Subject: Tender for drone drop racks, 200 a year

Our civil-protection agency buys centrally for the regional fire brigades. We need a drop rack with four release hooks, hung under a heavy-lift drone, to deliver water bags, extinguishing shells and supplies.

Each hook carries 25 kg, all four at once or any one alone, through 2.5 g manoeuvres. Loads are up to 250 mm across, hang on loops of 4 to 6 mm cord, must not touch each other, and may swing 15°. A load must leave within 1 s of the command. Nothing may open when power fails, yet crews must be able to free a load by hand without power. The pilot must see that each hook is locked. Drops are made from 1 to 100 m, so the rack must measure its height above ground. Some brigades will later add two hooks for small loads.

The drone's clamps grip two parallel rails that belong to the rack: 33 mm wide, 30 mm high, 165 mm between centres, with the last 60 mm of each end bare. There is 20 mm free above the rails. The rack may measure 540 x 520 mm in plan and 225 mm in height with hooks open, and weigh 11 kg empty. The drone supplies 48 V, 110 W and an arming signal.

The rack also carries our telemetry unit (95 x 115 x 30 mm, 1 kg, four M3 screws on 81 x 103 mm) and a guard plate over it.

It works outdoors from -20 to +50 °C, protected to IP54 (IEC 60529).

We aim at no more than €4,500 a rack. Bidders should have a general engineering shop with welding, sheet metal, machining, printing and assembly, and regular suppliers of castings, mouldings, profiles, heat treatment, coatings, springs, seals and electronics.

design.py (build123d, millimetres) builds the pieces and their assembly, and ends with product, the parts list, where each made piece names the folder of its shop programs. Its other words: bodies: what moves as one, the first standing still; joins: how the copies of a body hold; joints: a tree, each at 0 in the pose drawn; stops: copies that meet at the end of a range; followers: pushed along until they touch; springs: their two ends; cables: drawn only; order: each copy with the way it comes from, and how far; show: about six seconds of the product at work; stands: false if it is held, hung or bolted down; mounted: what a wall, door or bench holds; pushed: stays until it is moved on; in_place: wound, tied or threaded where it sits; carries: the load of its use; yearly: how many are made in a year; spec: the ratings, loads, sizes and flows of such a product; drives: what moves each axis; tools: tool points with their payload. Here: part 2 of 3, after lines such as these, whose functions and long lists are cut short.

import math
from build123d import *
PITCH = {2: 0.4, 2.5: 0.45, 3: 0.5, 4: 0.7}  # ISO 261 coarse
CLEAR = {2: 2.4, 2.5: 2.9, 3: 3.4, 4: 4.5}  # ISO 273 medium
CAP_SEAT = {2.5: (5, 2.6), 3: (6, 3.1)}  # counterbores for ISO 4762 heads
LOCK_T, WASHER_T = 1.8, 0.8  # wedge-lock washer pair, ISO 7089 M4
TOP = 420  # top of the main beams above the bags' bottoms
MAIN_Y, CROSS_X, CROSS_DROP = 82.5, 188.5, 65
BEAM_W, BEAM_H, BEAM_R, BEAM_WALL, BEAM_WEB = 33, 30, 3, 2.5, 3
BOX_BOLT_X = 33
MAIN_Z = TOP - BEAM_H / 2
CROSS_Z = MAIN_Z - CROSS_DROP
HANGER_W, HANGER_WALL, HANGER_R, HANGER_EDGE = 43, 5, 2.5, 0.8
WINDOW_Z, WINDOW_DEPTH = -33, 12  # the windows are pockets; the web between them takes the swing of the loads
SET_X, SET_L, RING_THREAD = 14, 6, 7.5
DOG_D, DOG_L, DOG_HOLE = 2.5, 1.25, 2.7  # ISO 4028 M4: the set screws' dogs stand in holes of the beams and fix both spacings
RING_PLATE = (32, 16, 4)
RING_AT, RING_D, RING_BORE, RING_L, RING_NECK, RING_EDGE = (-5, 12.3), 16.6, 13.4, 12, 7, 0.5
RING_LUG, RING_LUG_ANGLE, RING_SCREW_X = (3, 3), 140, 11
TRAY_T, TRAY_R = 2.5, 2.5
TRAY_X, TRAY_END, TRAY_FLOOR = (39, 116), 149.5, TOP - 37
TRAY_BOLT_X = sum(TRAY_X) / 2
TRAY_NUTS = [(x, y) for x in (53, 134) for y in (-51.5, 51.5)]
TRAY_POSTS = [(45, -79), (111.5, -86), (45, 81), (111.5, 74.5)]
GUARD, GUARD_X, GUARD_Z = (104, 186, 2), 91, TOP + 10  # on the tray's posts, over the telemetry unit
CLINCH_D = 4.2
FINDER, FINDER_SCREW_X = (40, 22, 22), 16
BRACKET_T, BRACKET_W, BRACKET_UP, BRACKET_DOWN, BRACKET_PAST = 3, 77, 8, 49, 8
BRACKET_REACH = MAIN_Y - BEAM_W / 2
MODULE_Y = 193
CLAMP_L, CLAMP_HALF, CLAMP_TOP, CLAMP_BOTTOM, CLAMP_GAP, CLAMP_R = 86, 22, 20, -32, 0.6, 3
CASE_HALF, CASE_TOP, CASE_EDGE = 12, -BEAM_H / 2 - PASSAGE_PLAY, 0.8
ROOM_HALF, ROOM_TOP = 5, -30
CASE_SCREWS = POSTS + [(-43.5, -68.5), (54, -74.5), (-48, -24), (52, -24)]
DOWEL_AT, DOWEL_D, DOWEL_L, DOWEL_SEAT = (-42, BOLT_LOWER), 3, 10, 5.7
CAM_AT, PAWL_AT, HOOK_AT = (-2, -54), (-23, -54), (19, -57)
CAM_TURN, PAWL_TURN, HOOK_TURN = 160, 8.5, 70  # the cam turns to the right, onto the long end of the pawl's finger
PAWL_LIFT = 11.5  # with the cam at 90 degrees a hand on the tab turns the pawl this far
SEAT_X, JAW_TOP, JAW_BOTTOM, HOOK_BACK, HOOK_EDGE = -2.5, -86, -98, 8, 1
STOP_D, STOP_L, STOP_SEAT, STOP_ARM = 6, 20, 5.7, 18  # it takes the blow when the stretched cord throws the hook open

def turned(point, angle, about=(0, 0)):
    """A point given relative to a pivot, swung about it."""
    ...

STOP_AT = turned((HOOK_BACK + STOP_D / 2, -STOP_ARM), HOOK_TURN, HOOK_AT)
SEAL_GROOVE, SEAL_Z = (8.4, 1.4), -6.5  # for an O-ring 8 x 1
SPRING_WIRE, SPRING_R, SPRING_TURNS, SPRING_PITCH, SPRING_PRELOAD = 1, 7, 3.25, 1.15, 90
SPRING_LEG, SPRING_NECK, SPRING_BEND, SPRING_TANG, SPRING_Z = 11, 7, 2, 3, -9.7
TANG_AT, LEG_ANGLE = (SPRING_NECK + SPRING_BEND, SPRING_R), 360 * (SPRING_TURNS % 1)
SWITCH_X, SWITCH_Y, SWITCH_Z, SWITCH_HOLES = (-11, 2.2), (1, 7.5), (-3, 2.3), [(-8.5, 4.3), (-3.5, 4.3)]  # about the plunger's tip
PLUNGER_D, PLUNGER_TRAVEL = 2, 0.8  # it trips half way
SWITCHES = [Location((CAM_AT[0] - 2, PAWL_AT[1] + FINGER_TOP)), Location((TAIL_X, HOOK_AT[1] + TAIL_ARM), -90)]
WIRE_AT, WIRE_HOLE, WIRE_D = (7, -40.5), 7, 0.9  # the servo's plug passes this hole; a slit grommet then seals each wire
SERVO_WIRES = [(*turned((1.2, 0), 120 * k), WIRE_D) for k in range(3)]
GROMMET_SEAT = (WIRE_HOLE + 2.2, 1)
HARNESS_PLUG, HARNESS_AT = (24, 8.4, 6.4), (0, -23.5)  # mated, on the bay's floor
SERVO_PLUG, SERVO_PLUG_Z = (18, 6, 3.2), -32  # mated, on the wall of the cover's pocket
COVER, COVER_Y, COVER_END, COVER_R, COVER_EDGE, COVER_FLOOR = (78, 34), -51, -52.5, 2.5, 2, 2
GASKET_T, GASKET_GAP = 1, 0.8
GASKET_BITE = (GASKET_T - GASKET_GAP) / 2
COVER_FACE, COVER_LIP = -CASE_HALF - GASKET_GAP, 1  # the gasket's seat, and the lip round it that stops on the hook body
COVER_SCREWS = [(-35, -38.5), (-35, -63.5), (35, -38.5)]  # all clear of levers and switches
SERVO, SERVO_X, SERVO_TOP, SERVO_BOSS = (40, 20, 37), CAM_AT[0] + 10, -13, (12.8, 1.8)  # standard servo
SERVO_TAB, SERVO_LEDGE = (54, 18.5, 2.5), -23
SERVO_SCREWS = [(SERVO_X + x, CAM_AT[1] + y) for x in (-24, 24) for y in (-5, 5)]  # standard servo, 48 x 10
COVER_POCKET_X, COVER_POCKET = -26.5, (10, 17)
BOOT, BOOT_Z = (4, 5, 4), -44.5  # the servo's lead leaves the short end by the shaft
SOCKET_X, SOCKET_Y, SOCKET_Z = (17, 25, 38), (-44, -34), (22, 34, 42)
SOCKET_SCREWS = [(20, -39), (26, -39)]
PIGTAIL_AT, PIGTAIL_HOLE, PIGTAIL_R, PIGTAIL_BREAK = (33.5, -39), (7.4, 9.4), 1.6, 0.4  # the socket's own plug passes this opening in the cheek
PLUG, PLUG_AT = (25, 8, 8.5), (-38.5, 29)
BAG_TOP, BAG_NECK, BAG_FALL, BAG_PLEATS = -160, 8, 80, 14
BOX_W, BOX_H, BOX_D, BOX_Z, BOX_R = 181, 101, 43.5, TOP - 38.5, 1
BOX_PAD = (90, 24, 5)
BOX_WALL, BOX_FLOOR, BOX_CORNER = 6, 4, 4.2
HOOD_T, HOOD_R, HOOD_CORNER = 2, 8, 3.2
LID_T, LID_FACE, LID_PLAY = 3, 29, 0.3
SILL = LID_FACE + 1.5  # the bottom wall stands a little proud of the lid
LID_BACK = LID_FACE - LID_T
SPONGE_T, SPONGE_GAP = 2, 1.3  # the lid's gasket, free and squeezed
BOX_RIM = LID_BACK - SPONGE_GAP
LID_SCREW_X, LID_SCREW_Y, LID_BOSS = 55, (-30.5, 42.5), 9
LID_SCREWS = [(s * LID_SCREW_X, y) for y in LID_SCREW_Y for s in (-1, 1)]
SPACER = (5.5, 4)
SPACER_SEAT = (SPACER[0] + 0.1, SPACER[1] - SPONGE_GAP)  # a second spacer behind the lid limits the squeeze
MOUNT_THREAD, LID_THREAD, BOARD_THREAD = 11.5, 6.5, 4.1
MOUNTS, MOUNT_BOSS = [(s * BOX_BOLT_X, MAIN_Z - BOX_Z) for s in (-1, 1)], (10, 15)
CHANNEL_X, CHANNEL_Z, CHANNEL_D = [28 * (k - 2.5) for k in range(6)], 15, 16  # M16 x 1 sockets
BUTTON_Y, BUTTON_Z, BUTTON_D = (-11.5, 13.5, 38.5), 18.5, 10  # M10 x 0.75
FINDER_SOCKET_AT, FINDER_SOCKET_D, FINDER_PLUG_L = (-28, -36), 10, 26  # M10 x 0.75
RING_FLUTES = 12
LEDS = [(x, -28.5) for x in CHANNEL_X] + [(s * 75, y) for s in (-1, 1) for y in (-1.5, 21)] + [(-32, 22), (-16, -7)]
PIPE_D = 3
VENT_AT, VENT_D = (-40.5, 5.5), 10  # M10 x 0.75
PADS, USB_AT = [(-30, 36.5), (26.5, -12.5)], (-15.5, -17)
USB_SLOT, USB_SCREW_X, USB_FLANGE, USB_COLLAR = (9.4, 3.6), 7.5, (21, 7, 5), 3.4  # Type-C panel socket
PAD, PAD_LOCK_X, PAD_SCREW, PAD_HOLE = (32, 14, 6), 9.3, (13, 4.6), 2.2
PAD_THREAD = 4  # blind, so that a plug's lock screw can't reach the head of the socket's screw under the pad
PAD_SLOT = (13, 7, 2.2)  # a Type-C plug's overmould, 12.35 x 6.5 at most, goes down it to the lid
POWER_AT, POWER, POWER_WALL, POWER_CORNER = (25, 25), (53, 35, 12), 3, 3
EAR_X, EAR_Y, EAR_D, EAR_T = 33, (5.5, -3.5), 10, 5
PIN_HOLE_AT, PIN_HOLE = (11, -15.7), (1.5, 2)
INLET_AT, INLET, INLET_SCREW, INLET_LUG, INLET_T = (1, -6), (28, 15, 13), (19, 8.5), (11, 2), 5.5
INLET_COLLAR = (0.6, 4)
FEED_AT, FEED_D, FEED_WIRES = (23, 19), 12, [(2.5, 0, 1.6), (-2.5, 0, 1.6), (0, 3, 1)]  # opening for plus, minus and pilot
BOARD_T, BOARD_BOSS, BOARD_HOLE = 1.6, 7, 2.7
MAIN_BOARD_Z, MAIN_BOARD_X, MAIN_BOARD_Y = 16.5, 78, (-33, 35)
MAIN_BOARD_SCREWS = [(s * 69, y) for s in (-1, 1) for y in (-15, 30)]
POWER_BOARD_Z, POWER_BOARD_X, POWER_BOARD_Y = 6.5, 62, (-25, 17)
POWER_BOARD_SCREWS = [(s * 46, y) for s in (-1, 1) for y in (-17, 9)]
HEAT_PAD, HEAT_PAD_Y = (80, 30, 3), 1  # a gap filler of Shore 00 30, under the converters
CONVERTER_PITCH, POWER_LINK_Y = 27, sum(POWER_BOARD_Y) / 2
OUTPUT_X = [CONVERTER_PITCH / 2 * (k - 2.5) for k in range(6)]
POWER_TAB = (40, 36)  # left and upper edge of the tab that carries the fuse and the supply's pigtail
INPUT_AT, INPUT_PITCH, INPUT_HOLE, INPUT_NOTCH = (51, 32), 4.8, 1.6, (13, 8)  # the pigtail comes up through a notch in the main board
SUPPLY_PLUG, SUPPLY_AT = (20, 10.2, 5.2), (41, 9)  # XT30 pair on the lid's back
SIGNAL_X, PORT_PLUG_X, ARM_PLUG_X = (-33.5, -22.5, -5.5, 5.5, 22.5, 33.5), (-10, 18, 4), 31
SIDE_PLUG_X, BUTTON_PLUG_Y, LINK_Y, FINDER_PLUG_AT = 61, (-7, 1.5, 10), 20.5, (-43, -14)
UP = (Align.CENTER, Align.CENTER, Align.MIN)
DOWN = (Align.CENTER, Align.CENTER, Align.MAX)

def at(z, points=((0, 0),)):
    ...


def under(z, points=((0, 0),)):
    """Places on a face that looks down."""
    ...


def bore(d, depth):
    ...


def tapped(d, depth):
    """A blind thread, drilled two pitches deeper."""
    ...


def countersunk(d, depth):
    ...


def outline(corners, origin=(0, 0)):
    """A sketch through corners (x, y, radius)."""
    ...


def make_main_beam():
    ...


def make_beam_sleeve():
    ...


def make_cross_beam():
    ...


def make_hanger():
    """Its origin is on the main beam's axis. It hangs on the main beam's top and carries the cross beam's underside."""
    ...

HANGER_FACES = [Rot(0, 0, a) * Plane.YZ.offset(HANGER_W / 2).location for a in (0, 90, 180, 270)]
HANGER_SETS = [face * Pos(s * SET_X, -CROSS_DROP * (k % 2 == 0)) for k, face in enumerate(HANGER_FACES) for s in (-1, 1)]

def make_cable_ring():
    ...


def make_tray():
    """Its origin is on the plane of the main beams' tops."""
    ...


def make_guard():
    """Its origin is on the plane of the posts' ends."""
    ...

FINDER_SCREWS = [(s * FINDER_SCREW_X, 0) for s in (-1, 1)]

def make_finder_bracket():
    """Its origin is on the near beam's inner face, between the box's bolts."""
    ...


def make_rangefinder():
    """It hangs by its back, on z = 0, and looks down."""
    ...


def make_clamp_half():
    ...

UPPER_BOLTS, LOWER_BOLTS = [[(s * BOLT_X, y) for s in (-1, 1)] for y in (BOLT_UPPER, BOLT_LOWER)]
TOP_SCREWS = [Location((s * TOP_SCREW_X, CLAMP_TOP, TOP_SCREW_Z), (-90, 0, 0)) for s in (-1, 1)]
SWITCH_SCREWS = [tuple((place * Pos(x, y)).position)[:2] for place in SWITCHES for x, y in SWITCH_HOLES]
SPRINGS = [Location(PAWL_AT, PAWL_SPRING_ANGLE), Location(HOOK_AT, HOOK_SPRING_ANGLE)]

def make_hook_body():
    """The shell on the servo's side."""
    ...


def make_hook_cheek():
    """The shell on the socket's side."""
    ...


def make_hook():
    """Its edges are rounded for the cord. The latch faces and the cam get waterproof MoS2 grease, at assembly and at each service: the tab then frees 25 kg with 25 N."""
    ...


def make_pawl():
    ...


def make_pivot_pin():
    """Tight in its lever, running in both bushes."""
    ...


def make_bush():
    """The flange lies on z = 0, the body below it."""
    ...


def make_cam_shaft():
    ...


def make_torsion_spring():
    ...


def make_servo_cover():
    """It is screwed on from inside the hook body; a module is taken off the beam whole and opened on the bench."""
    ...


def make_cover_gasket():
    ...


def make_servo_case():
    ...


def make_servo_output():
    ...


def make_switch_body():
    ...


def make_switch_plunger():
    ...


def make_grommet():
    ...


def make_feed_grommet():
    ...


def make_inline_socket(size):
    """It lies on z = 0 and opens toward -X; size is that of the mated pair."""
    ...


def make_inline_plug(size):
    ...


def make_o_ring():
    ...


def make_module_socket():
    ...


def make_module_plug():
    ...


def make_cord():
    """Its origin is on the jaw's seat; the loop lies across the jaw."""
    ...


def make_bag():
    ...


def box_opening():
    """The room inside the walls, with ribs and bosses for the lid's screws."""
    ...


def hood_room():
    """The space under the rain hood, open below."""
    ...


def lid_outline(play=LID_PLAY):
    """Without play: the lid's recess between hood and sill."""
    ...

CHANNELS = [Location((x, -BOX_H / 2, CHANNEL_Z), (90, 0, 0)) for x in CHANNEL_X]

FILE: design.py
BUTTONS = [Location((s * BOX_W / 2, y, BUTTON_Z), (0, s * 90, 0)) for s in (-1, 1) for y in BUTTON_Y]
BOSSES = [(MAIN_BOARD_SCREWS, BOARD_BOSS, MAIN_BOARD_Z), (MOUNTS, *MOUNT_BOSS), (POWER_BOARD_SCREWS, BOARD_BOSS, POWER_BOARD_Z)]
PORTS = PADS + [USB_AT]
PORT_SCREWS = [(x + s * USB_SCREW_X, y) for x, y in PORTS for s in (-1, 1)]
PAD_SCREWS = [(sx * PAD_SCREW[0], sy * PAD_SCREW[1]) for sx in (-1, 1) for sy in (-1, 1)]
EARS = [(s * EAR_X, y) for y in EAR_Y for s in (-1, 1)]
INLET_SCREWS = [(sx * INLET_SCREW[0], sy * INLET_SCREW[1]) for sx in (-1, 1) for sy in (-1, 1)]


def make_control_case():
    with BuildPart() as case:
        y = BOX_H / 2
        extrude(Plane.YZ * outline([(-y, 0, 0), (y, 0, 0), (y, BOX_D, 0), (-y, BOX_D, HOOD_R)]), BOX_W / 2, both=True)
        fillet(case.edges().filter_by(Axis.Z).group_by(Axis.Y)[-1], BOX_R)
        extrude(Pos(Z=SILL) * hood_room(), BOX_D, mode=Mode.SUBTRACT)
        extrude(Pos(Z=BOX_RIM) * lid_outline(play=0), BOX_D, mode=Mode.SUBTRACT)
        extrude(Pos(Z=BOX_FLOOR) * box_opening(), BOX_RIM, mode=Mode.SUBTRACT)
        for points, d, height in BOSSES:
            with Locations(at(height, points)):
                Cylinder(d / 2, height - BOX_FLOOR, align=DOWN)
        with Locations(at(MAIN_BOARD_Z, MAIN_BOARD_SCREWS) + at(POWER_BOARD_Z, POWER_BOARD_SCREWS)):
            tapped(2.5, BOARD_THREAD)
        with Locations(under(0, MOUNTS)):
            tapped(4, MOUNT_THREAD)
        with Locations(at(BOX_RIM, LID_SCREWS)):
            bore(*SPACER_SEAT)
        with Locations(at(LID_BACK - SPACER[1], LID_SCREWS)):
            tapped(3, LID_THREAD)
        with Locations(CHANNELS):
            bore(CHANNEL_D, 2 * BOX_WALL)
        with Locations(BUTTONS):
            bore(BUTTON_D, 2 * BOX_WALL)
        with Locations(under(0, [FINDER_SOCKET_AT])):
            bore(FINDER_SOCKET_D, BOX_FLOOR)
    return case.part


def make_case_pad():
    with BuildPart() as pad:
        with BuildSketch():
            RectangleRounded(*BOX_PAD[:2], 4)
            with GridLocations(2 * BOX_BOLT_X, 0, 2, 1):
                Circle(CLEAR[4] / 2, mode=Mode.SUBTRACT)
        extrude(amount=BOX_PAD[2])
    return pad.part


def make_lid_gasket():
    """Closed-cell silicone sponge: solid rubber would bow the lid between its four screws."""
    with BuildPart() as gasket:
        with BuildSketch():
            add(lid_outline())
            add(box_opening(), mode=Mode.SUBTRACT)
            with Locations(LID_SCREWS):
                Circle(LID_BOSS / 2 + 0.5)
                Circle(SPACER[0] / 2, mode=Mode.SUBTRACT)
        extrude(amount=SPONGE_T)
    return gasket.part


def make_lid():
    """Its front is z = 0."""
    with BuildPart() as lid:
        extrude(lid_outline(), -LID_T)
        with BuildSketch():
            with Locations(PORTS):
                SlotOverall(*USB_SLOT)
        extrude(amount=-LID_T, mode=Mode.SUBTRACT)
        with Locations(PORT_SCREWS):
            countersunk(2, LID_T)
        for d, points in ((CLEAR[3], LID_SCREWS), (PIPE_D, LEDS), (VENT_D, [VENT_AT]), (FEED_D, [FEED_AT])):
            with Locations(points):
                bore(d, LID_T)
        with Locations(PADS), Locations(PAD_SCREWS):
            bore(2, LID_T)
        with Locations(POWER_AT), Locations(EARS):
            bore(3, LID_T)
    return lid.part


def make_port_pad():
    with BuildPart() as pad:
        with BuildSketch():
            RectangleRounded(*PAD[:2], 1.5)
            RectangleRounded(*PAD_SLOT, mode=Mode.SUBTRACT)
        extrude(amount=PAD[2])
        with Locations(at(PAD[2], PAD_SCREWS)):
            bore(PAD_HOLE, PAD[2])
        with Locations(at(PAD[2])), GridLocations(2 * PAD_LOCK_X, 0, 2, 1):
            tapped(2, PAD_THREAD)
    return pad.part


def make_power_housing():
    x, y, c = POWER[0] / 2, POWER[1] / 2, POWER_CORNER
    with BuildPart() as housing:
        extrude(outline([(-x, -y, 1), (x, -y, 1), (x, y - c, 1), (x - c, y, 1), (c - x, y, 1), (-x, y - c, 1)]), POWER[2])
        low, high, tip = EAR_Y[1] - EAR_D / 2, EAR_Y[0] + EAR_D / 2, EAR_X + EAR_D / 2
        ear = [(x, low - 3, 0), (x, low, 2.2), (tip, low, 2), (tip, high, 4), (x, high, 2.2), (x, high + 3, 0)]
        extrude(outline(ear + [(-px, py, r) for px, py, r in reversed(ear)]), EAR_T)
        with BuildSketch():
            RectangleRounded(POWER[0] - 2 * POWER_WALL, POWER[1] - 2 * POWER_WALL, HOOD_CORNER)
        extrude(amount=POWER[2] - POWER_WALL, mode=Mode.SUBTRACT)
        with BuildSketch():
            with Locations(INLET_AT):
                SlotOverall(*(size + 2 * INLET_COLLAR[0] + 0.4 for size in INLET[:2]))
                RectangleRounded(INLET_LUG[0] + 2, INLET[1] / 2 + INLET_LUG[1] + 0.3, 1.6, align=(Align.CENTER, Align.MIN))
        extrude(amount=POWER[2], mode=Mode.SUBTRACT)
        with Locations(at(POWER[2], INLET_SCREWS)):
            bore(CLEAR[2.5], POWER_WALL)
        with Locations(at(EAR_T, EARS)):
            bore(CLEAR[3], EAR_T)
        with Locations((*PIN_HOLE_AT, POWER[2])):
            bore(*PIN_HOLE)
    return housing.part


def make_power_inlet():
    """Two power pins and a pilot pin in an oval shell; z = 0 is the flange's front."""
    length = POWER_WALL + INLET[2]
    with BuildPart() as inlet:
        with BuildSketch():
            RectangleRounded(POWER[0] - 2 * POWER_WALL - 1, POWER[1] - 2 * POWER_WALL - 1, HOOD_CORNER)
        extrude(amount=-INLET_T)
        with BuildSketch():
            with Locations(INLET_AT):
                SlotOverall(*INLET[:2])
        extrude(amount=length)
        with BuildSketch():
            with Locations(INLET_AT):
                SlotOverall(*(size + 2 * INLET_COLLAR[0] for size in INLET[:2]))
        extrude(amount=POWER_WALL + INLET_COLLAR[1])
        with BuildSketch(Plane.XY.offset(length)):
            with Locations(INLET_AT):
                SlotOverall(INLET[0] - 2.4, INLET[1] - 2.4)
        extrude(amount=-12, mode=Mode.SUBTRACT)
        with Locations((*INLET_AT, length - 12)):
            Cylinder(0.8, 8, align=UP)
            with GridLocations(14, 0, 2, 1):
                Cylinder(2, 10, align=UP)
        with Locations((INLET_AT[0], INLET_AT[1] + INLET[1] / 2 - 0.5, 0)):
            on_top = (Align.CENTER, Align.MIN, Align.MIN)
            Box(INLET_LUG[0], INLET_LUG[1] + 0.5, POWER_WALL, align=on_top)
            Box(3.5, INLET_LUG[1] + 0.5, length - 2, align=on_top)  # the latch's lug
            with GridLocations(INLET_LUG[0] - 1.5, 0, 2, 1):
                Box(1.5, INLET_LUG[1], length - 2, align=on_top)
        with Locations(INLET_SCREWS):
            bore(2.5, INLET_T)
    return inlet.part


def make_spacer():
    with BuildPart() as spacer:
        Cylinder(SPACER[0] / 2, SPACER[1], align=UP)
        Hole(CLEAR[3] / 2)
    return spacer.part


def make_main_board():
    x, (low, high), slot = MAIN_BOARD_X, MAIN_BOARD_Y, LID_BOSS / 2 + 1
    rib = LID_SCREW_Y[0] + slot
    half = [(LID_SCREW_X - slot, low, 1), (LID_SCREW_X - slot, rib, 2), (LID_SCREW_X + slot, rib, 2), (LID_SCREW_X + slot, low, 1), (x, low, 2), (x, high, 2)]
    left, right, deep = INPUT_AT[0] - INPUT_NOTCH[0] / 2, INPUT_AT[0] + INPUT_NOTCH[0] / 2, high - INPUT_NOTCH[1]
    notch = [(right, high, 1), (right, deep, 2), (left, deep, 2), (left, high, 1)]
    with BuildPart() as board:
        extrude(outline(half + notch + [(-px, py, r) for px, py, r in reversed(half)]), BOARD_T)
        with Locations(at(BOARD_T, MAIN_BOARD_SCREWS)):
            bore(BOARD_HOLE, BOARD_T)
    return board.part


def make_power_board():
    x, (low, high), (tab, top) = POWER_BOARD_X, POWER_BOARD_Y, POWER_TAB
    with BuildPart() as board:
        extrude(outline([(-x, low, 2), (x, low, 2), (x, top, 2), (tab, top, 2), (tab, high, 2), (-x, high, 2)]), BOARD_T)
        with Locations(at(BOARD_T, POWER_BOARD_SCREWS)):
            bore(BOARD_HOLE, BOARD_T)
        with Locations((*INPUT_AT, BOARD_T)), GridLocations(INPUT_PITCH, 0, 2, 1):
            bore(INPUT_HOLE, BOARD_T)
    return board.part


def make_thermal_pad():
    with BuildPart() as pad:
        with BuildSketch():
            RectangleRounded(*HEAT_PAD[:2], 2)
        extrude(amount=HEAT_PAD[2])
    return pad.part


def make_channel_socket():
    with BuildPart() as socket:
        with Locations(at(-8)):
            Cylinder(CHANNEL_D / 2, 18, align=UP)
        Cylinder(10, 2, align=UP)
        with Locations(at(10)):
            bore(12, 6)
    return socket.part


def coupling(tail):
    """The fluted ring that screws onto a channel socket, and the dome behind it."""
    with BuildPart() as ring:
        with Locations(at(2)):
            Cylinder(8.5, 14, align=UP)
        fillet(ring.edges().group_by(Axis.Z)[-1], 3)
        with BuildSketch(Plane.XY.offset(2)):
            Circle(10)
            with PolarLocations(11.2, RING_FLUTES):
                Circle(1.8, mode=Mode.SUBTRACT)
        extrude(amount=10)
        with Locations(under(2)):
            bore(CHANNEL_D, 8.5)
        if tail:
            with Locations(at(16)):
                Cone(4.5, 3, tail, align=UP)
    return ring.part


def make_channel_plug():
    return coupling(tail=3)


def make_channel_cap():
    return coupling(tail=0)


def make_button():
    with BuildPart() as button:
        Cylinder(6.2, 2.5, align=UP)
        chamfer(button.edges().group_by(Axis.Z)[-1], 0.8)
        Cylinder(BUTTON_D / 2, 9, align=DOWN)
        with Locations(at(2.5)):
            bore(8, 0.5)
    return button.part


def make_vent():
    with BuildPart() as vent:
        Cylinder(6.5, 3, align=UP)
        fillet(vent.edges().group_by(Axis.Z)[-1], 0.6)
        Cylinder(VENT_D / 2, LID_T, align=DOWN)
        with Locations(under(-LID_T)):
            bore(7, 5)
    return vent.part


def make_finder_socket():
    with BuildPart() as socket:
        with BuildSketch():
            RegularPolygon(6.5, 6, major_radius=False)
        extrude(amount=3)
        Cylinder(4, 10, align=UP)  # M8 x 1
        Cylinder(FINDER_SOCKET_D / 2, 5, align=DOWN)
    return socket.part


def make_finder_plug():
    with BuildPart() as plug:
        with Locations(at(4)):
            Cylinder(5.5, 10, align=UP)
            Cone(4.5, 3, FINDER_PLUG_L - 4, align=UP)
        with Locations(under(4)):
            bore(8, 6.5)
    return plug.part


def make_light_pipe():
    with BuildPart() as pipe:
        Cylinder(PIPE_D / 2 + 0.3, 1.2, align=UP)
        fillet(pipe.edges().group_by(Axis.Z)[-1], 1.1)
        Cylinder(PIPE_D / 2 + 0.03, LID_FACE - MAIN_BOARD_Z - BOARD_T - 1.6, align=DOWN)
    return pipe.part


def make_port_gasket():
    with BuildPart() as gasket:
        with BuildSketch():
            SlotOverall(*USB_FLANGE[:2])
            SlotOverall(*USB_SLOT, mode=Mode.SUBTRACT)
            with GridLocations(2 * USB_SCREW_X, 0, 2, 1):
                Circle(USB_COLLAR / 2, mode=Mode.SUBTRACT)
        extrude(amount=GASKET_T)
    return gasket.part


def make_usb_socket():
    """z = 0 is the flange's front, behind the lid."""
    with BuildPart() as socket:
        with BuildSketch():
            SlotOverall(*USB_FLANGE[:2])
        extrude(amount=-USB_FLANGE[2])
        with BuildSketch():
            SlotOverall(USB_SLOT[0] - 0.3, USB_SLOT[1] - 0.3)
        extrude(amount=LID_T + GASKET_GAP)
        with BuildSketch(Plane.XY.offset(LID_T + GASKET_GAP)):
            SlotOverall(8.3, 2.5)
            Rectangle(6.7, 0.7, mode=Mode.SUBTRACT)
        extrude(amount=-6.2, mode=Mode.SUBTRACT)
        with Locations(at(GASKET_GAP)), GridLocations(2 * USB_SCREW_X, 0, 2, 1):
            Cylinder(USB_COLLAR / 2, GASKET_GAP, align=DOWN)
            bore(2, GASKET_GAP + USB_FLANGE[2])
    return socket.part


# ---------------------------------------------------------------- fasteners
def key_socket(across_flats, top, depth):
    with BuildSketch(Plane.XY.offset(top)) as hexagon:
        RegularPolygon(across_flats / 2, 6, major_radius=False)
    extrude(hexagon.sketch, -depth, mode=Mode.SUBTRACT)


def make_cap_screw(d, length):  # ISO 4762
    head, key = {2: (3.8, 1.5), 2.5: (4.5, 2), 3: (5.5, 2.5), 4: (7, 3)}[d]
    with BuildPart() as screw:
        Cylinder(head / 2, d, align=UP)
        chamfer(screw.edges().group_by(Axis.Z)[-1], d / 12)
        Cylinder(d / 2, length, align=DOWN)
        key_socket(key, d, 0.55 * d)
    return screw.part


def make_button_screw(d, length):  # ISO 7380
    head, height, key = {2.5: (4.7, 1.4, 1.5), 3: (5.7, 1.65, 2), 4: (7.6, 2.2, 2.5)}[d]
    with BuildPart() as screw:
        with BuildSketch(Plane.XZ):
            with BuildLine():
                Polyline((0.4 * d, height), (0, height), (0, -length), (d / 2, -length), (d / 2, 0), (head / 2, 0), (head / 2, 0.15 * height))
                RadiusArc((head / 2, 0.15 * height), (0.4 * d, height), -1.1 * d)
            make_face()
        revolve(axis=Axis.Z)
        key_socket(key, height, 0.7 * height)
    return screw.part


def make_countersunk_screw(d, length):  # ISO 10642
    head, key = 2.24 * d, {2: 1.3, 2.5: 1.5}[d]
    with BuildPart() as screw:
        Cone(d / 2, head / 2, (head - d) / 2, align=DOWN)
        Cylinder(d / 2, length, align=DOWN)
        key_socket(key, 0, 0.44 * d)
    return screw.part


def make_set_screw():  # ISO 4028 M4; it takes liquid threadlocker and no patch, and 0.5 N m brings its shoulder onto the beam
    with BuildPart() as screw:
        Cylinder(2, SET_L - DOG_L, align=DOWN)
        chamfer(screw.edges().group_by(Axis.Z)[0], 0.2)
        Cylinder(DOG_D / 2, SET_L, align=DOWN)
        chamfer(screw.edges().group_by(Axis.Z)[0], 0.2)
        key_socket(2, 0, 2.5)
    return screw.part


def make_flat_screw(d, length):  # ultra-low head
    with BuildPart() as screw:
        Cylinder(d, d / 4, align=UP)
        chamfer(screw.edges().group_by(Axis.Z)[-1], 0.3)
        Cylinder(d / 2, length, align=DOWN)
        key_socket(2.5, d / 4, 2)
    return screw.part


def make_panel_screw():
    with BuildPart() as screw:
        Cylinder(2.75, POWER[2] - EAR_T, align=UP)
        fillet(screw.edges().group_by(Axis.Z)[-1], 0.8)
        Cylinder(1.5, EAR_T + LID_T, align=DOWN)
        with Locations(at(POWER[2] - EAR_T)):
            Box(0.9, 6, 1.2, align=DOWN, mode=Mode.SUBTRACT)
    return screw.part


def make_lock_nut():  # ISO 10511 M4
    with BuildPart() as nut:
        with BuildSketch():
            RegularPolygon(3.5, 6, major_radius=False)
        extrude(amount=3.2)
        Cylinder(3.3, 5, align=UP)
        chamfer(nut.edges().group_by(Axis.Z)[-1], 0.5)
        Hole(2)
    return nut.part


def make_lock_washer():
    with BuildPart() as washer:
        Cylinder(3.8, LOCK_T, align=UP)
        Hole(2.2)
    return washer.part


def make_washer():  # ISO 7089 M4
    with BuildPart() as washer:
        Cylinder(4.5, WASHER_T, align=UP)
        Hole(2.15)
    return washer.part


def make_dowel(d, length):  # ISO 2338 and ISO 8734
    with BuildPart() as pin:
        Cylinder(d / 2, length, align=UP)
        chamfer(pin.edges().filter_by(GeomType.CIRCLE), d / 10)
    return pin.part


def make_clinch_nut():
    with BuildPart() as nut:
        Cylinder(3.15, 1.5, align=UP)
        Cylinder(CLINCH_D / 2, 0.9, align=DOWN)
        Hole(1.5)
    return nut.part


def make_standoff():
    with BuildPart() as standoff:
        Cylinder(CLINCH_D / 2, 10, align=UP)
        Hole(1.5)
    return standoff.part


# ---------------------------------------------------------------- places
CORNERS = [(-1, -1), (1, -1), (1, 1), (-1, 1)]  # hooks 1 to 4
MODULES = [Location((sx * CROSS_X, sy * MODULE_Y, CROSS_Z), (0, 0, 90 + 90 * sy)) * Plane.YZ.location for sx, sy in CORNERS]
HANGERS = [Pos(sx * CROSS_X, sy * MAIN_Y, MAIN_Z) for sx, sy in CORNERS]
BOX = Pos(0, -MAIN_Y - BEAM_W / 2 - BOX_PAD[2], BOX_Z) * Plane.XZ.location
LID = BOX * Pos(Z=LID_FACE)
HOUSING = LID * Pos(*POWER_AT)
BRACKET = Pos(0, -BRACKET_REACH, MAIN_Z)
SHELF = BRACKET * Pos(0, BRACKET_REACH, -BRACKET_DOWN)
FINDER_PORT = BOX * Pos(*FINDER_SOCKET_AT) * Rot(180, 0, 0)
SUPPLY = BOX * Pos(*SUPPLY_AT, LID_BACK) * Rot(180, 0, 0) * Rot(0, 0, -90)
HARNESS = Pos(*HARNESS_AT, -ROOM_HALF)
SERVO_COUPLING = Plane((COVER_POCKET_X - COVER_POCKET[0] / 2, COVER_Y, SERVO_PLUG_Z), x_dir=(0, 0, 1), z_dir=(1, 0, 0)).location
FLIP = Rot(180, 0, 0)
RINGS = [m * Location((0, CLAMP_TOP, 0), (-90, 0, 0)) * Rot(0, 0, -90) for m in MODULES]
RINGS += [h * HANGER_FACES[1 + sx] * Pos(0, WINDOW_Z - RING_SCREW_X) * Rot(0, 0, 90) for h, (sx, sy) in zip(HANGERS, CORNERS)]  # inner faces only: the clamps grip beyond the outer ones
BEAM_BOLTS = [Location((s * BOX_BOLT_X, sy * (MAIN_Y - BEAM_W / 2), MAIN_Z), (90 * sy, 0, 0)) for sy in (-1, 1) for s in (-1, 1)]
BEAM_WASHERS = [place * Pos(Z=BRACKET_T) for place in BEAM_BOLTS[:2]] + BEAM_BOLTS[2:]
SEAT_POINTS = [(m * Pos(SEAT_X, JAW_TOP)).position for m in MODULES]
PLUGGED, CAPPED = (0, 5, 4, 1), (2, 3)  # channel sockets of hooks 1 to 4, and the spare ones


def each(places):
    """The same places in all four modules."""
    return [m * (p if isinstance(p, Location) else Pos(*p)) for m in MODULES for p in places]


def on(frame, places):
    return [frame * (p if isinstance(p, Location) else Pos(*p)) for p in places]


if __name__ == "__main__":
    main_beam, cross_beam, hanger, cable_ring, clamp_half = make_main_beam(), make_cross_beam(), make_hanger(), make_cable_ring(), make_clamp_half()
    hook_body, hook_cheek, servo_cover, cover_gasket = make_hook_body(), make_hook_cheek(), make_servo_cover(), make_cover_gasket()
    hook, pawl, cam_shaft, pivot_pin, bush, spring = make_hook(), make_pawl(), make_cam_shaft(), make_pivot_pin(), make_bush(), make_torsion_spring()
    servo_case, servo_output, switch_body, switch_plunger = make_servo_case(), make_servo_output(), make_switch_body(), make_switch_plunger()
    grommet, o_ring, module_socket, module_plug, cord, bag = make_grommet(), make_o_ring(), make_module_socket(), make_module_plug(), make_cord(), make_bag()
    port_pad, spacer, light_pipe, usb_socket, button = make_port_pad(), make_spacer(), make_light_pipe(), make_usb_socket(), make_button()
    channel_socket, channel_plug, channel_cap, port_gasket = make_channel_socket(), make_channel_plug(), make_channel_cap(), make_port_gasket()
    set_screw, beam_sleeve, lock_nut, lock_washer, panel_screw = make_set_screw(), make_beam_sleeve(), make_lock_nut(), make_lock_washer(), make_panel_screw()
    clinch_nut, standoff, dowel, stop_pin = make_clinch_nut(), make_standoff(), make_dowel(DOWEL_D, DOWEL_L), make_dowel(STOP_D, STOP_L)
    m4x55, m4x50, m4x45, m3x16, m3x10, m3x8 = (make_cap_screw(*size) for size in ((4, 55), (4, 50), (4, 45), (3, 16), (3, 10), (3, 8)))
    m25x10, m25x8, m25x6, m25x5, m2x10, m2x8 = (make_cap_screw(*size) for size in ((2.5, 10), (2.5, 8), (2.5, 6), (2.5, 5), (2, 10), (2, 8)))
    top_screw, tray_bolt, inlet_screw, washer = make_button_screw(4, 8), make_flat_screw(4, 40), make_button_screw(2.5, 8), make_washer()
    harness_socket, harness_plug, servo_socket, servo_plug = (make(size) for size in (HARNESS_PLUG, SERVO_PLUG) for make in (make_inline_socket, make_inline_plug))
    case_screw, port_screw = make_countersunk_screw(2.5, 16), make_countersunk_screw(2, 8)
    bolts, tray_bolts = LOWER_BOLTS + UPPER_BOLTS, [(TRAY_BOLT_X, s * MAIN_Y) for s in (-1, 1)]

    assembly = Compound(children=[
        Pos(0, -MAIN_Y, MAIN_Z) * main_beam,  # Main beam-1
        Pos(0, MAIN_Y, MAIN_Z) * FLIP * main_beam,  # Main beam-2
        *[Pos(s * CROSS_X, 0, CROSS_Z) * cross_beam for s in (-1, 1)],  # Cross beam
        *[place * hanger for place in HANGERS],  # Hanger
        *[h * p * Pos(Z=SET_L - DOG_L - HANGER_WALL) * set_screw for h in HANGERS for p in HANGER_SETS],  # Set screw
        *[place * cable_ring for place in RINGS],  # Cable ring
        *[place * Pos(RING_SCREW_X, 0, RING_PLATE[2] - CAP_SEAT[2.5][1]) * m25x6 for place in RINGS],  # Ring screw
        Pos(Z=TOP) * make_tray(),  # Tray-1
        *[place * clinch_nut for place in under(TRAY_FLOOR - TRAY_T, TRAY_NUTS)],  # Clinch nut
        *[Pos(x, y, TOP) * standoff for x, y in TRAY_POSTS],  # Standoff
        Pos(Z=GUARD_Z) * make_guard(),  # Guard-1
        *[Pos(x, y, GUARD_Z + GUARD[2]) * m3x8 for x, y in TRAY_POSTS],  # Guard screw
        *[Pos(x, y, TOP + TRAY_T) * tray_bolt for x, y in tray_bolts],  # Tray bolt
        *[place * lock_nut for place in under(TOP - BEAM_H, tray_bolts)],  # Tray nut
        *[place * Pos(Z=-BEAM_W) * beam_sleeve for place in BEAM_BOLTS],  # Beam sleeve
        *[place * lock_washer for place in BEAM_WASHERS],  # Beam washer
        *[place * Pos(Z=LOCK_T) * m4x50 for place in BEAM_WASHERS[:2]],  # Box bolt
        *[place * Pos(Z=LOCK_T) * m4x45 for place in BEAM_WASHERS[2:]],  # Bracket bolt
        *[place * Pos(Z=-BEAM_W) * FLIP * washer for place in BEAM_BOLTS[2:]],  # Bracket washer
        *[place * Pos(Z=-BEAM_W - WASHER_T) * FLIP * lock_nut for place in BEAM_BOLTS[2:]],  # Bracket nut
        BRACKET * make_finder_bracket(),  # Finder bracket-1
        SHELF * make_rangefinder(),  # Rangefinder-1
        *[place * m3x8 for place in on(SHELF, at(BRACKET_T, FINDER_SCREWS))],  # Finder screw

        *[place * clamp_half for place in each([Location(), Rot(0, 180, 0)])],  # Clamp half
        *[place * lock_washer for place in each(at(CLAMP_HALF, bolts))],  # Clamp washer
        *[place * m4x55 for place in each(at(CLAMP_HALF + LOCK_T, bolts))],  # Clamp bolt
        *[place * lock_nut for place in each(under(-CLAMP_HALF, bolts))],  # Clamp nut
        *[place * top_screw for place in each([Rot(0, a, 0) * p for a in (0, 180) for p in TOP_SCREWS])],  # Locating screw
        *[place * hook_body for place in MODULES],  # Hook body
        *[place * hook_cheek for place in MODULES],  # Hook cheek
        *[place * case_screw for place in each(at(CASE_HALF, CASE_SCREWS))],  # Case screw
        *[place * dowel for place in each(at(-DOWEL_L / 2, [DOWEL_AT]))],  # Dowel
        *[place * stop_pin for place in each(at(-STOP_L / 2, [STOP_AT]))],  # Stop pin
        *[place * bush for place in each(at(-ROOM_HALF, [PAWL_AT, HOOK_AT]) + under(ROOM_HALF, [PAWL_AT, HOOK_AT, CAM_AT]))],  # Bush
        *[place * hook for place in each([HOOK_AT])],  # Hook
        *[place * pawl for place in each([PAWL_AT])],  # Pawl
        *[place * pivot_pin for place in each([PAWL_AT, HOOK_AT])],  # Pivot pin
        *[place * Pos(Z=SPRING_Z) * spring for place in each(SPRINGS)],  # Torsion spring
        *[place * cam_shaft for place in each([CAM_AT])],  # Cam shaft
        *[place * o_ring for place in each(at(SEAL_Z, [CAM_AT]))],  # O-ring
        *[place * servo_case for place in MODULES],  # Servo case
        *[place * servo_output for place in each([CAM_AT])],  # Servo output
        *[place * m25x8 for place in each(at(SERVO_LEDGE + SERVO_TAB[2], SERVO_SCREWS))],  # Servo screw
        *[place * servo_socket for place in each([SERVO_COUPLING])],  # Servo socket
        *[place * servo_plug for place in each([SERVO_COUPLING])],  # Servo plug
        *[place * servo_cover for place in MODULES],  # Servo cover
        *[place * cover_gasket for place in each(at(COVER_FACE - GASKET_BITE))],  # Cover gasket
        *[place * m3x10 for place in each(at(-ROOM_HALF - CAP_SEAT[3][1], COVER_SCREWS))],  # Cover screw
        *[place * grommet for place in each(at(-ROOM_HALF - GROMMET_SEAT[1], [WIRE_AT]))],  # Grommet
        *[place * harness_socket for place in each([HARNESS])],  # Harness socket
        *[place * harness_plug for place in each([HARNESS])],  # Harness plug

        *[place * switch_body for place in each(SWITCHES)],  # Switch
        *[place * switch_plunger for place in each(SWITCHES)],  # Switch plunger
        *[place * m2x10 for place in each(at(SWITCH_Z[1], SWITCH_SCREWS))],  # Switch screw
        *[place * module_socket for place in MODULES],  # Module socket
        *[place * m25x10 for place in each(under(ROOM_HALF + CAP_SEAT[2.5][1], SOCKET_SCREWS))],  # Socket screw
        *[place * module_plug for place in MODULES],  # Module plug
        *[Pos(point) * cord for point in SEAT_POINTS],  # Cord
        *[Pos(point) * Pos(Z=BAG_TOP - JAW_TOP) * bag for point in SEAT_POINTS],  # Bag

        BOX * make_control_case(),  # Control case-1
        BOX * Pos(0, MOUNTS[0][1], -BOX_PAD[2]) * make_case_pad(),  # Case pad-1
        BOX * Pos(0, HEAT_PAD_Y, (BOX_FLOOR + POWER_BOARD_Z - HEAT_PAD[2]) / 2) * make_thermal_pad(),  # Thermal pad-1
        BOX * Pos(Z=POWER_BOARD_Z) * make_power_board(),  # Power board-1
        BOX * Pos(Z=MAIN_BOARD_Z) * make_main_board(),  # Main board-1
        *[place * m25x5 for place in on(BOX, at(POWER_BOARD_Z + BOARD_T, POWER_BOARD_SCREWS) + at(MAIN_BOARD_Z + BOARD_T, MAIN_BOARD_SCREWS))],  # Board screw
        *[place * channel_socket for place in on(BOX, CHANNELS)],  # Channel socket
        *[BOX * CHANNELS[k] * channel_plug for k in PLUGGED],  # Channel plug
        *[BOX * CHANNELS[k] * channel_cap for k in CAPPED],  # Channel cap
        *[place * button for place in on(BOX, BUTTONS)],  # Button
        FINDER_PORT * make_finder_socket(),  # Finder socket-1
        FINDER_PORT * make_finder_plug(),  # Finder plug-1
        BOX * Pos(Z=BOX_RIM - (SPONGE_T - SPONGE_GAP) / 2) * make_lid_gasket(),  # Lid gasket-1
        LID * make_lid(),  # Lid-1
        *[place * spacer for place in on(LID, LID_SCREWS + at(-LID_T - SPACER[1], LID_SCREWS))],  # Spacer
        *[place * m3x16 for place in on(LID, at(SPACER[1], LID_SCREWS))],  # Lid screw
        *[place * light_pipe for place in on(LID, LEDS)],  # Light pipe
        LID * Pos(*VENT_AT) * make_vent(),  # Buzzer vent-1
        LID * Pos(*FEED_AT) * make_feed_grommet(),  # Feed grommet-1
        *[place * port_gasket for place in on(LID, at(-LID_T - GASKET_GAP - GASKET_BITE, PORTS))],  # Port gasket
        *[place * usb_socket for place in on(LID, at(-LID_T - GASKET_GAP, PORTS))],  # USB socket
        *[place * port_screw for place in on(LID, PORT_SCREWS)],  # Port screw
        *[place * port_pad for place in on(LID, PADS)],  # Port pad
        *[pad * Pos(x, y, PAD[2]) * m2x8 for pad in on(LID, PADS) for x, y in PAD_SCREWS],  # Pad screw
        HOUSING * make_power_housing(),  # Power housing-1
        HOUSING * Pos(Z=POWER[2] - POWER_WALL) * make_power_inlet(),  # Power inlet-1
        *[place * inlet_screw for place in on(HOUSING, at(POWER[2], INLET_SCREWS))],  # Inlet screw
        *[place * panel_screw for place in on(HOUSING, at(EAR_T, EARS[:2]))],  # Panel screw
        *[place * m3x8 for place in on(HOUSING, at(EAR_T, EARS[2:]))],  # Ear screw
        SUPPLY * make_inline_socket(SUPPLY_PLUG),  # Supply socket-1
        SUPPLY * make_inline_plug(SUPPLY_PLUG),  # Supply plug-1
    ])

# ---------------------------------------------------------------- product
BLACK, DARK = "#3d3d3f anodised aluminium", "blackened steel"
AL, SHEET, HARD = "aluminium 6061-T6", "aluminium 5052-H32", "stainless steel 420"
HOOKS = (1, 2, 3, 4)
SERVO_UNIT = "serial-bus servo 40 x 20 x 37 that reports its angle, 7.4 V 2.4 A, 2.4 N m stall, 180 deg, metal gears 275:1, ball bearings, IP66"
SWITCH_UNIT = "sealed subminiature snap switch 13 x 6.5 x 5.3, 12 V 1 A, IP67, with leads"


def made(name, material, finish):
    return {name: {"folder": name.lower().replace(" ", "_"), "material": material, "finish": finish}}


def screws(sizes):
    """Blackened A2. Of these, screws without a lock nut or wedge-lock washer have a locking and sealing patch (DIN 267-28)."""
    return {name: {"bought": size, "material": "stainless steel 304", "finish": DARK} for name, size in sizes.items()}


def thread(d, start, end, points=((0, 0),), pitch=None, male=False):
    return [{"male": male, "d": d, "pitch": pitch or PITCH[d], "from": [x, y, start], "to": [x, y, end]} for x, y in points]


def names(piece, k, count, which=None):
    """The copies of a piece in the k-th set of so many."""
    return [f"{piece}-{(k - 1) * count + i}" for i in which or range(1, count + 1)]


def spot(frame, x, y, z=0):
    return [round(v, 3) for v in (frame * Pos(x, y, z)).position]


def way(frame, x, y, z):
    return [round(v, 4) for v in (frame * Pos(x, y, z)).position - frame.position]


def put(copies, direction=None, travel=25):
    step = {"put": [copies] if isinstance(copies, str) else copies}
    return step | {"from": direction, "travel": travel} if direction else step


def lead(d, frame, points, finish="black rubber"):
    """A cable through points (x, y, z, heading) of a frame."""
    return {"d": d, "finish": finish, "through": [["frame", spot(frame, *p[:3]), way(frame, *p[3])] for p in points]}


def group(name, *steps):
    return {"group": name, "steps": list(steps)}


def module_steps(k):
    """Each spring is laid in wound and stays parked. The hook goes on open, beside its tang, and is turned shut; the pawl goes on at home, over its tang."""
    m = MODULES[k - 1]
    out, back, up = way(m, 0, 0, 1), way(m, 0, 0, -1), [0, 0, 1]
    return [
        group(f"servo lead {k}", put(f"Servo socket-{k}"), put(f"Servo plug-{k}", back, 10)),
        group(f"servo {k}", put(f"Servo cover-{k}"), put([f"Servo case-{k}", f"Servo output-{k}"], out, 50), put(names("Servo screw", k, 4), out), put(f"@servo lead {k}", out, 35)),
        group(f"pawl {k}", put(f"Pawl-{k}"), put(names("Pivot pin", k, 2, [1]), out)),
        group(f"hook {k}", put(f"Hook-{k}"), put(names("Pivot pin", k, 2, [2]), out)),
        group(f"cam {k}", put(f"Cam shaft-{k}"), put(f"O-ring-{k}", back)),
        group(f"cheek {k}", put(f"Hook cheek-{k}"), put(names("Bush", k, 5, [3, 4, 5]), back), put(f"Module socket-{k}", out), put(names("Socket screw", k, 2), back)),
        group(f"module {k}", put(f"Hook body-{k}"), put(names("Bush", k, 5, [1, 2]), out), put([f"Dowel-{k}", f"Stop pin-{k}"], out),
              *[put([switch, plunger], out) for switch, plunger in zip(names("Switch", k, 2), names("Switch plunger", k, 2))], put(names("Switch screw", k, 4), out),
              put(f"Harness socket-{k}", out), put(f"Cover gasket-{k}", back), put(f"@servo {k}", back), put(names("Cover screw", k, 3), out, 30), put(f"Grommet-{k}", out),
              put(names("Torsion spring", k, 2), out), put(f"@cam {k}", out), put(f"@hook {k}", out) | {"turn": {"at": spot(m, *HOOK_AT), "axis": out, "angle": HOOK_TURN}},
              put(f"@pawl {k}", out), put(f"Harness plug-{k}", way(m, -1, 0, 0), 10), put(f"@cheek {k}", out),
              put(names("Case screw", k, 6), out), put(names("Clamp half", k, 2, [1]), out, 45), put(names("Clamp half", k, 2, [2]), back, 55),
              put(names("Clamp washer", k, 4, [1, 2]), out), put(names("Clamp bolt", k, 4, [1, 2]), out, 65), put(names("Clamp nut", k, 4, [1, 2]), back, 35),
              put(f"Cable ring-{k}", up), put(f"Ring screw-{k}", up)),
    ]


def mounting_steps(k):
    m = MODULES[k - 1]
    out, back = way(m, 0, 0, 1), way(m, 0, 0, -1)
    return [put(f"@module {k}", way(m, -1, 0, 0), 130), put(names("Locating screw", k, 4), [0, 0, 1]), put(names("Clamp washer", k, 4, [3, 4]), out),
            put(names("Clamp bolt", k, 4, [3, 4]), out, 65), put(names("Clamp nut", k, 4, [3, 4]), back), put(f"Module plug-{k}", way(m, 1, 0, 0), 10)]


def set_screws(k, faces):
    return [put(names("Set screw", k, 8, [2 * i + 1, 2 * i + 2]), way(HANGER_FACES[i], 0, 0, 1), 10) for i in faces]


def side_steps(n, left, right):
    """A main beam with its hangers fixed at their spacing."""
    return [put(f"Main beam-{n}"), put(f"Hanger-{left}", [-1, 0, 0], 130), put(f"Hanger-{right}", [1, 0, 0], 130), *set_screws(left, (1, 3)), *set_screws(right, (1, 3))]


def corner_steps(k):
    """The cross beam is fixed in a hanger, and takes that corner's module."""
    inner = [-CORNERS[k - 1][0], 0, 0]
    return set_screws(k, (0, 2)) + [put(f"Cable ring-{k + 4}", inner), put(f"Ring screw-{k + 4}", inner)] + mounting_steps(k)


def module_joints(k):
    m = MODULES[k - 1]
    hinge = lambda name, point, limits, sense=1: {"name": f"{name} {k}", "type": "hinge", "on": "frame", "moves": f"{name} {k}", "at": spot(m, *point), "axis": way(m, 0, 0, sense), "range": limits}
    slide = lambda name, frame, travel: {"name": f"{name} {k}", "type": "slide", "on": "frame", "moves": f"{name} {k}", "at": spot(m * frame, 0, 0), "axis": way(m * frame, 0, -1, 0), "range": [0, travel]}
    return [hinge("cam", CAM_AT, [0, CAM_TURN], sense=-1),  # locked at 0, free for loading at 90, lets go at 136
            hinge("pawl", PAWL_AT, [-PAWL_LIFT, 0]),  # lets go at 4.8
            # a hand pushes the hook up to one degree past shut, so that the pawl drops in
            hinge("hook", HOOK_AT, [0, HOOK_TURN]) | {"after": {f"cam {k}": CAM_TURN}, "holds_by": [f"Hook-{k}", f"Pawl-{k}"]},
            slide("pawl sensor", SWITCHES[0], PLUNGER_TRAVEL), slide("hook sensor", SWITCHES[1], PLUNGER_TRAVEL),
            slide("bag", Pos(SEAT_X, JAW_TOP), BAG_FALL) | {"comes_out": True, "lifted": True}]


def module_springs(k):
    for copy, place, lever_name in zip(names("Torsion spring", k, 2), SPRINGS, ("pawl", "hook")):
        frame = MODULES[k - 1] * place * Pos(Z=SPRING_Z)
        tip = SPRING_TURNS * SPRING_PITCH + SPRING_BEND + SPRING_TANG
        yield {"copy": copy, "from": ["frame", spot(frame, *turned((-SPRING_LEG, SPRING_R), LEG_ANGLE))], "to": [f"{lever_name} {k}", spot(frame, *TANG_AT, tip)]}


PX, NX, PY, NY, PZ, NZ = (1, 0, 0), (-1, 0, 0), (0, 1, 0), (0, -1, 0), (0, 0, 1), (0, 0, -1)


def module_leads(m):
    """The servo plugs into the harness, and the harness into the module socket's pigtail. A loop at each coupling lets cover and cheek be laid aside."""
    (hx, hy), reach, level = HARNESS_AT, HARNESS_PLUG[0] / 2, HARNESS_PLUG[2] / 2 - ROOM_HALF
    boot, coupling, wires = SERVO_X - SERVO[0] / 2 - BOOT[0], SERVO_COUPLING.position.X + SERVO_PLUG[2] / 2, []
    for (dx, dy, d), colour in zip(SERVO_WIRES, ("red plastic", "black plastic", "white plastic")):
        x, y = WIRE_AT[0] + dx, WIRE_AT[1] + dy
        wires += [lead(d, m, [(boot, CAM_AT[1] + dy, BOOT_Z, NX), (coupling + 4, CAM_AT[1] + 1 + dy, BOOT_Z - 1, (-1, 0.4, 0)), (coupling, COVER_Y + dy, SERVO_PLUG_Z - SERVO_PLUG[0] / 2, PZ)], colour),
                  lead(d, m, [(coupling, COVER_Y + dy, SERVO_PLUG_Z + SERVO_PLUG[0] / 2, PZ), (-24, y - 6, -16, (1, 1, 0)), (-14, y, -17, PX), (-8, y, -28, NZ), (-1, y, -42, PX), (x, y, -28, PZ),
                              (x, y, -ROOM_HALF, PZ), (x + 6, y + 4, -1.5, (1, 0.8, 0)), (19 + dy, -29.5, level - 1, PY), (hx + reach, hy - 2 + dy, level - 1, NX)], colour)]
    for k, colour in enumerate(("yellow plastic", "black plastic")):
        (px, py, _), (sx, sy, _) = ((place * Pos(-2 * k, SWITCH_Y[1])).position for place in SWITCHES)
        wires += [lead(0.8, m, [(px, py, -k, PY), (px + 4, py + 3, -k, PX), (15, py + 2, 1 - k, PX), (20, hy - 3, 1 - k, PY), (hx + reach, hy - k, level + 1, NX)], colour),
                  lead(0.8, m, [(sx, sy, -k - 1, PX), (sx + 4, sy + 5, -k - 1, PY), (sx, -32, -k - 1, (-1, 0.8, 0)), (22, hy + 1, -k - 1, (-1, 0.4, 0)), (hx + reach, hy + 2.5, level - k, NX)], colour)]
    pigtail = [(hx - reach, hy, level, NX), (-20, hy + 2, level + 1, NX), (-26.5, -27.5, 1, NY), (-20, -32, 3, PX), (-10, -30.3, 3.3, PX), (22, -29.5, 3, PX), (33, -34.5, 3.3, (0.5, -1, 0.1)),
               (PIGTAIL_AT[0], PIGTAIL_AT[1] - 2, CASE_HALF, PZ)]
    return wires + [lead(2.2, m, pigtail)]


def hook_cables():
    """From the channel plugs through the hangers' inner rings to the module plugs, and to the rangefinder; heights are from the cross beams' axes."""
    level = Pos(Z=CROSS_Z)
    local = lambda frame, *point: spot(level.inverse() * frame, *point)
    rx, rz = CROSS_X - HANGER_W / 2 - RING_AT[1], CROSS_DROP + WINDOW_Z - RING_SCREW_X + RING_AT[0]
    tails = [(*local(BOX * CHANNELS[k], 0, 0, 19), NZ) for k in PLUGGED]
    plugs = [(*local(m, SOCKET_X[1] + PLUG[0], *PLUG_AT), way(m, -1, 0, 0)) for m in MODULES]
    behind = MAIN_Y + 20
    routes = [
        [(-81, -110, -42, (-1, 0.5, 0.1)), (10 - rx, -119, -39, NX)],
        [(83, -113, -39, (1, 0.3, 0.3)), (rx - 3, -behind, rz - 12, (0.4, 0.6, 1)), (rx - 1, -MAIN_Y, rz - 3, PY), (rx + 1, -66, rz - 20, NZ), (rx + 13, -78, -30, (1, -0.5, -0.4)), (rx + 47, -97, -37, (1, -0.3, -0.1))],
        [(54, -110, -42, (1, 1, 0.3)), (rx - 15, -101, -8, (0.7, 0.3, 1)), (rx - 1, -MAIN_Y, rz + 3, PY), (rx, 0, rz - 4, PY), (rx, MAIN_Y, rz, PY), (rx - 4, behind, rz - 16, NZ), (rx - 6, 84, -20, (0, -1, -1)), (rx - 2, 84, -35, (0.3, 1, -0.6))],
        [(-52, -108, -42, (-1, 1, 0.3)), (17 - rx, -100, -8, (-0.7, 0.3, 1)), (-rx, -MAIN_Y, rz - 2, PY), (-rx + 3, 0, rz - 8, PY), (-rx, MAIN_Y, rz - 2, PY), (-rx + 1, behind, rz - 18, NZ), (-rx - 13, 88, -27, (-1, -0.6, -0.4)), (-rx - 47, 95, -37, (-1, 0.3, -0.1))],
    ]
    cables = [lead(4, level, [tail, *route, plug]) for tail, route, plug in zip(tails, routes, plugs)]
    finder = [(*local(FINDER_PORT, 0, 0, FINDER_PLUG_L), PY), (-18, -45, -2, (0.5, 1, 0)), (*local(SHELF, -FINDER[0] / 4, -FINDER[1] / 2, -FINDER[2] / 2), PY)]
    return cables + [lead(3, level, finder)]


def box_leads():
    """Each ends in a keyed plug of its own; those from the lid lie in loops, so that it can be lifted to reach them."""
    upper, lower, above = MAIN_BOARD_Z + BOARD_T + 2, POWER_BOARD_Z + BOARD_T + 2.5, LID_BACK - 2.5
    side, (low, high), (fx, fy), (sx, sy), (ix, iy) = MAIN_BOARD_X, MAIN_BOARD_Y, FEED_AT, SUPPLY_AT, INPUT_AT
    inlet, socket, button, reach = LID_FACE + POWER[2] - POWER_WALL - INLET_T, 8 - BOX_H / 2, BOX_W / 2 - 9, SUPPLY_PLUG[0] / 2
    feeds = [[(fx + x, fy + y, inlet, NZ), (fx + x, fy + y, LID_BACK, NZ)] for x, y, _ in FEED_WIRES]
    leads, d = [], FEED_WIRES[0][2]
    for feed, s, colour in zip(feeds, (1, -1), ("red plastic", "black plastic")):
        leads += [lead(d, BOX, [*feed, (fx + 5 + 2 * s, fy + 5 - s, upper + 1.5, (1, 1, 0)), (sx - 7, fy + 8 - 2 * s, above, PX), (sx - 2.5 * s, sy + reach, above, NY)], colour),
                  lead(d, BOX, [(sx - 2.5 * s, sy - reach, above, NY), (sx + 7.5, sy - reach - 8 - 2 * s, above, PX), (sx + 14 + s, sy - reach, above, PY),
                                (ix + s * INPUT_PITCH / 2, iy - 8, above, PY), (ix + s * INPUT_PITCH / 2, iy, MAIN_BOARD_Z, NZ), (ix + s * INPUT_PITCH / 2, iy, POWER_BOARD_Z + BOARD_T, NZ)], colour)]
    into_top = lambda x, s: [(x + 7 * s, high - 1, above, PY), (x + 3.5 * s, high + 4.5, upper + 1, (-s, 0, 0)), (x, high, upper, NY)]
    signals = [[*feeds[2], (fx - 4, fy + 4, above - 1, NX), (10, 18, above + 1, NY), (20, 6, above + 1, PX), (31, 16, above + 1.5, PY), *into_top(ARM_PLUG_X, 1)],
               [(-POWER_BOARD_X, POWER_LINK_Y, lower, NX), (-side + 2, 0, lower, (-1, 0.4, 0)), (-side - 4, 3, MAIN_BOARD_Z, PZ), (-side + 1, 7, above - 1, (1, 1, 0)),
                (-SIDE_PLUG_X - 8, LINK_Y - 4, upper + 1, (0.4, 1, 0)), (-SIDE_PLUG_X, LINK_Y, upper, PX)],
               [(PADS[0][0] - USB_FLANGE[0] / 2, PADS[0][1], above, NX), (-50, 26, above, NY), (-36, 14, above, PX), *into_top(PORT_PLUG_X[0], -1)],
               [(PADS[1][0] - USB_FLANGE[0] / 2, PADS[1][1], above, NX), (4, -2, above, PY), (9, 20, above, PY), *into_top(PORT_PLUG_X[1], -1)],
               [(USB_AT[0] + USB_FLANGE[0] / 2, USB_AT[1], above, PX), (1, -10, above, PY), (-12, 8, above, PY), *into_top(PORT_PLUG_X[2], -1)],
               [(*FINDER_SOCKET_AT, BOX_FLOOR + 1, PZ), (*FINDER_SOCKET_AT, upper - 1, PZ), (FINDER_SOCKET_AT[0] - 1, low + 4, above, PY), (-33, -17, above - 1, (-1, 1, 0)), (*FINDER_PLUG_AT, upper, NX)]]
    supplies = []
    for s in (-1, 1):
        mirrored = lambda *points: [(s * x, y, z, (s * u, v, w)) for x, y, z, (u, v, w) in points]
        inner, middle, outer = CHANNEL_X[3:]
        plugs, ports = [(x, POWER_BOARD_Y[0], lower, PY) for x in OUTPUT_X[3:]], [(x, low, upper, PY) for x in SIGNAL_X[3:]]
        supplies += [mirrored((inner, socket, lower, PY), plugs[0]), mirrored((middle - 3, socket, lower, PY), (30, -31, lower - 1, (-1, 0.3, 0)), plugs[1]),
                     mirrored((outer, socket, lower, PY), (LID_SCREW_X, -23.5, lower + 3, NX), (46, -28.5, lower + 2, (-1, -1, 0)), (39, -32, lower + 1, NX), plugs[2])]
        signals += [mirrored((inner - 3, socket, upper - 2, PY), ports[0]), mirrored((middle - 5, socket, upper - 2, (-0.5, 1, 0)), (28, -38.5, upper, NX), ports[1]),
                    mirrored((outer - 3, socket, upper, PY), (64, -30, above, PY), (LID_SCREW_X, -22.5, above, NX), (46.5, -31, above, NY), (39, -39, above - 1, NX), ports[2])]
        for y, plug in zip(BUTTON_Y, BUTTON_PLUG_Y):
            for pole, colour in enumerate(("yellow plastic", "black plastic")):
                run = [(side + 0.5 + pole, y - 10, above + 1, NY), (side + pole, plug + 7, above + 1, NY)] if y > high else []
                leads += [lead(0.8, BOX, mirrored((button, y - 1.2 * pole, BUTTON_Z + 2.5, NX), *run, (SIDE_PLUG_X, plug + 0.6 - 1.2 * pole, upper, NX)), colour)]
    return leads + [lead(1.5, BOX, points, "red plastic") for points in supplies] + [lead(1, BOX, points, "yellow plastic") for points in signals]


FRONT, REAR, ABOVE, BELOW = [0, -1, 0], [0, 1, 0], [0, 0, 1], [0, 0, -1]

product = {
    "name": "Four-hook drone drop rack",
    "yearly": 200,
    "pieces": {
        **made("Main beam", AL, BLACK), **made("Cross beam", AL, BLACK), **made("Hanger", AL, BLACK), **made("Cable ring", "aluminium 6063-T6", BLACK),
        **made("Tray", SHEET, BLACK), **made("Finder bracket", SHEET, BLACK), **made("Case pad", SHEET, BLACK), **made("Beam sleeve", AL, BLACK),
        **made("Clamp half", AL, BLACK), **made("Hook body", AL, BLACK), **made("Hook cheek", AL, BLACK), **made("Servo cover", AL, BLACK),
        **made("Hook", HARD, DARK), **made("Pawl", HARD, DARK), **made("Cam shaft", HARD, DARK), **made("Pivot pin", HARD, "stainless steel"),
        **made("Bush", "phosphor bronze", "bronze"), **made("Torsion spring", "stainless spring steel 301", "stainless steel"),
        **made("Cover gasket", "silicone", "black rubber"), **made("Lid gasket", "foam", "black rubber"), **made("Port gasket", "silicone", "black rubber"),
        **made("Thermal pad", "silicone", "grey rubber"),
        **made("Control case", AL, BLACK), **made("Lid", AL, BLACK), **made("Port pad", AL, BLACK), **made("Power housing", AL, BLACK), **made("Spacer", AL, BLACK),
        **made("Main board", "FR4", "green plastic"), **made("Power board", "FR4", "green plastic"), **made("Guard", "FR4", "black plastic"),
        **screws({"Ring screw": "ISO4762 M2.5x6", "Ear screw": "ISO4762 M3x8", "Guard screw": "ISO4762 M3x8", "Bracket washer": "ISO7089 M4", "Tray nut": "ISO10511 M4", "Box bolt": "ISO4762 M4x50",
                  "Bracket bolt": "ISO4762 M4x45", "Bracket nut": "ISO10511 M4", "Finder screw": "ISO4762 M3x8", "Clamp bolt": "ISO4762 M4x55", "Clamp nut": "ISO10511 M4",
                  "Locating screw": "ISO7380 M4x8", "Case screw": "ISO10642 M2.5x16", "Servo screw": "ISO4762 M2.5x8", "Cover screw": "ISO4762 M3x10", "Switch screw": "ISO4762 M2x10",
                  "Socket screw": "ISO4762 M2.5x10", "Board screw": "ISO4762 M2.5x5", "Lid screw": "ISO4762 M3x16", "Port screw": "ISO10642 M2x8", "Pad screw": "ISO4762 M2x8",
                  "Inlet screw": "ISO7380 M2.5x8", "Clinch nut": "CLINCH M3", "Standoff": "STANDOFF M3x10"}),
        "Set screw": {"bought": "dog-point socket set screw M4 x 6 to ISO 4028, no patch", "material": "stainless steel 304", "finish": DARK, "threads": thread(4, 0, DOG_L - SET_L, male=True)},
        "Tray bolt": {"bought": "ultra-low head socket screw M4 x 40", "material": "stainless steel 304", "finish": DARK, "threads": thread(4, 0, -40, male=True)},
        "Stop pin": {"bought": f"hardened stainless dowel pin {STOP_D} x {STOP_L} to ISO 8734, m6", "material": HARD, "finish": "stainless steel"},
        "Dowel": {"bought": "ISO2338 3x10", "material": "stainless steel 303"}, "O-ring": {"bought": "ORING 8x1"},
        **{name: {"bought": "wedge-lock washer pair M4, 4.4 x 7.6 x 1.8", "material": "stainless steel 316", "finish": DARK} for name in ("Beam washer", "Clamp washer")},
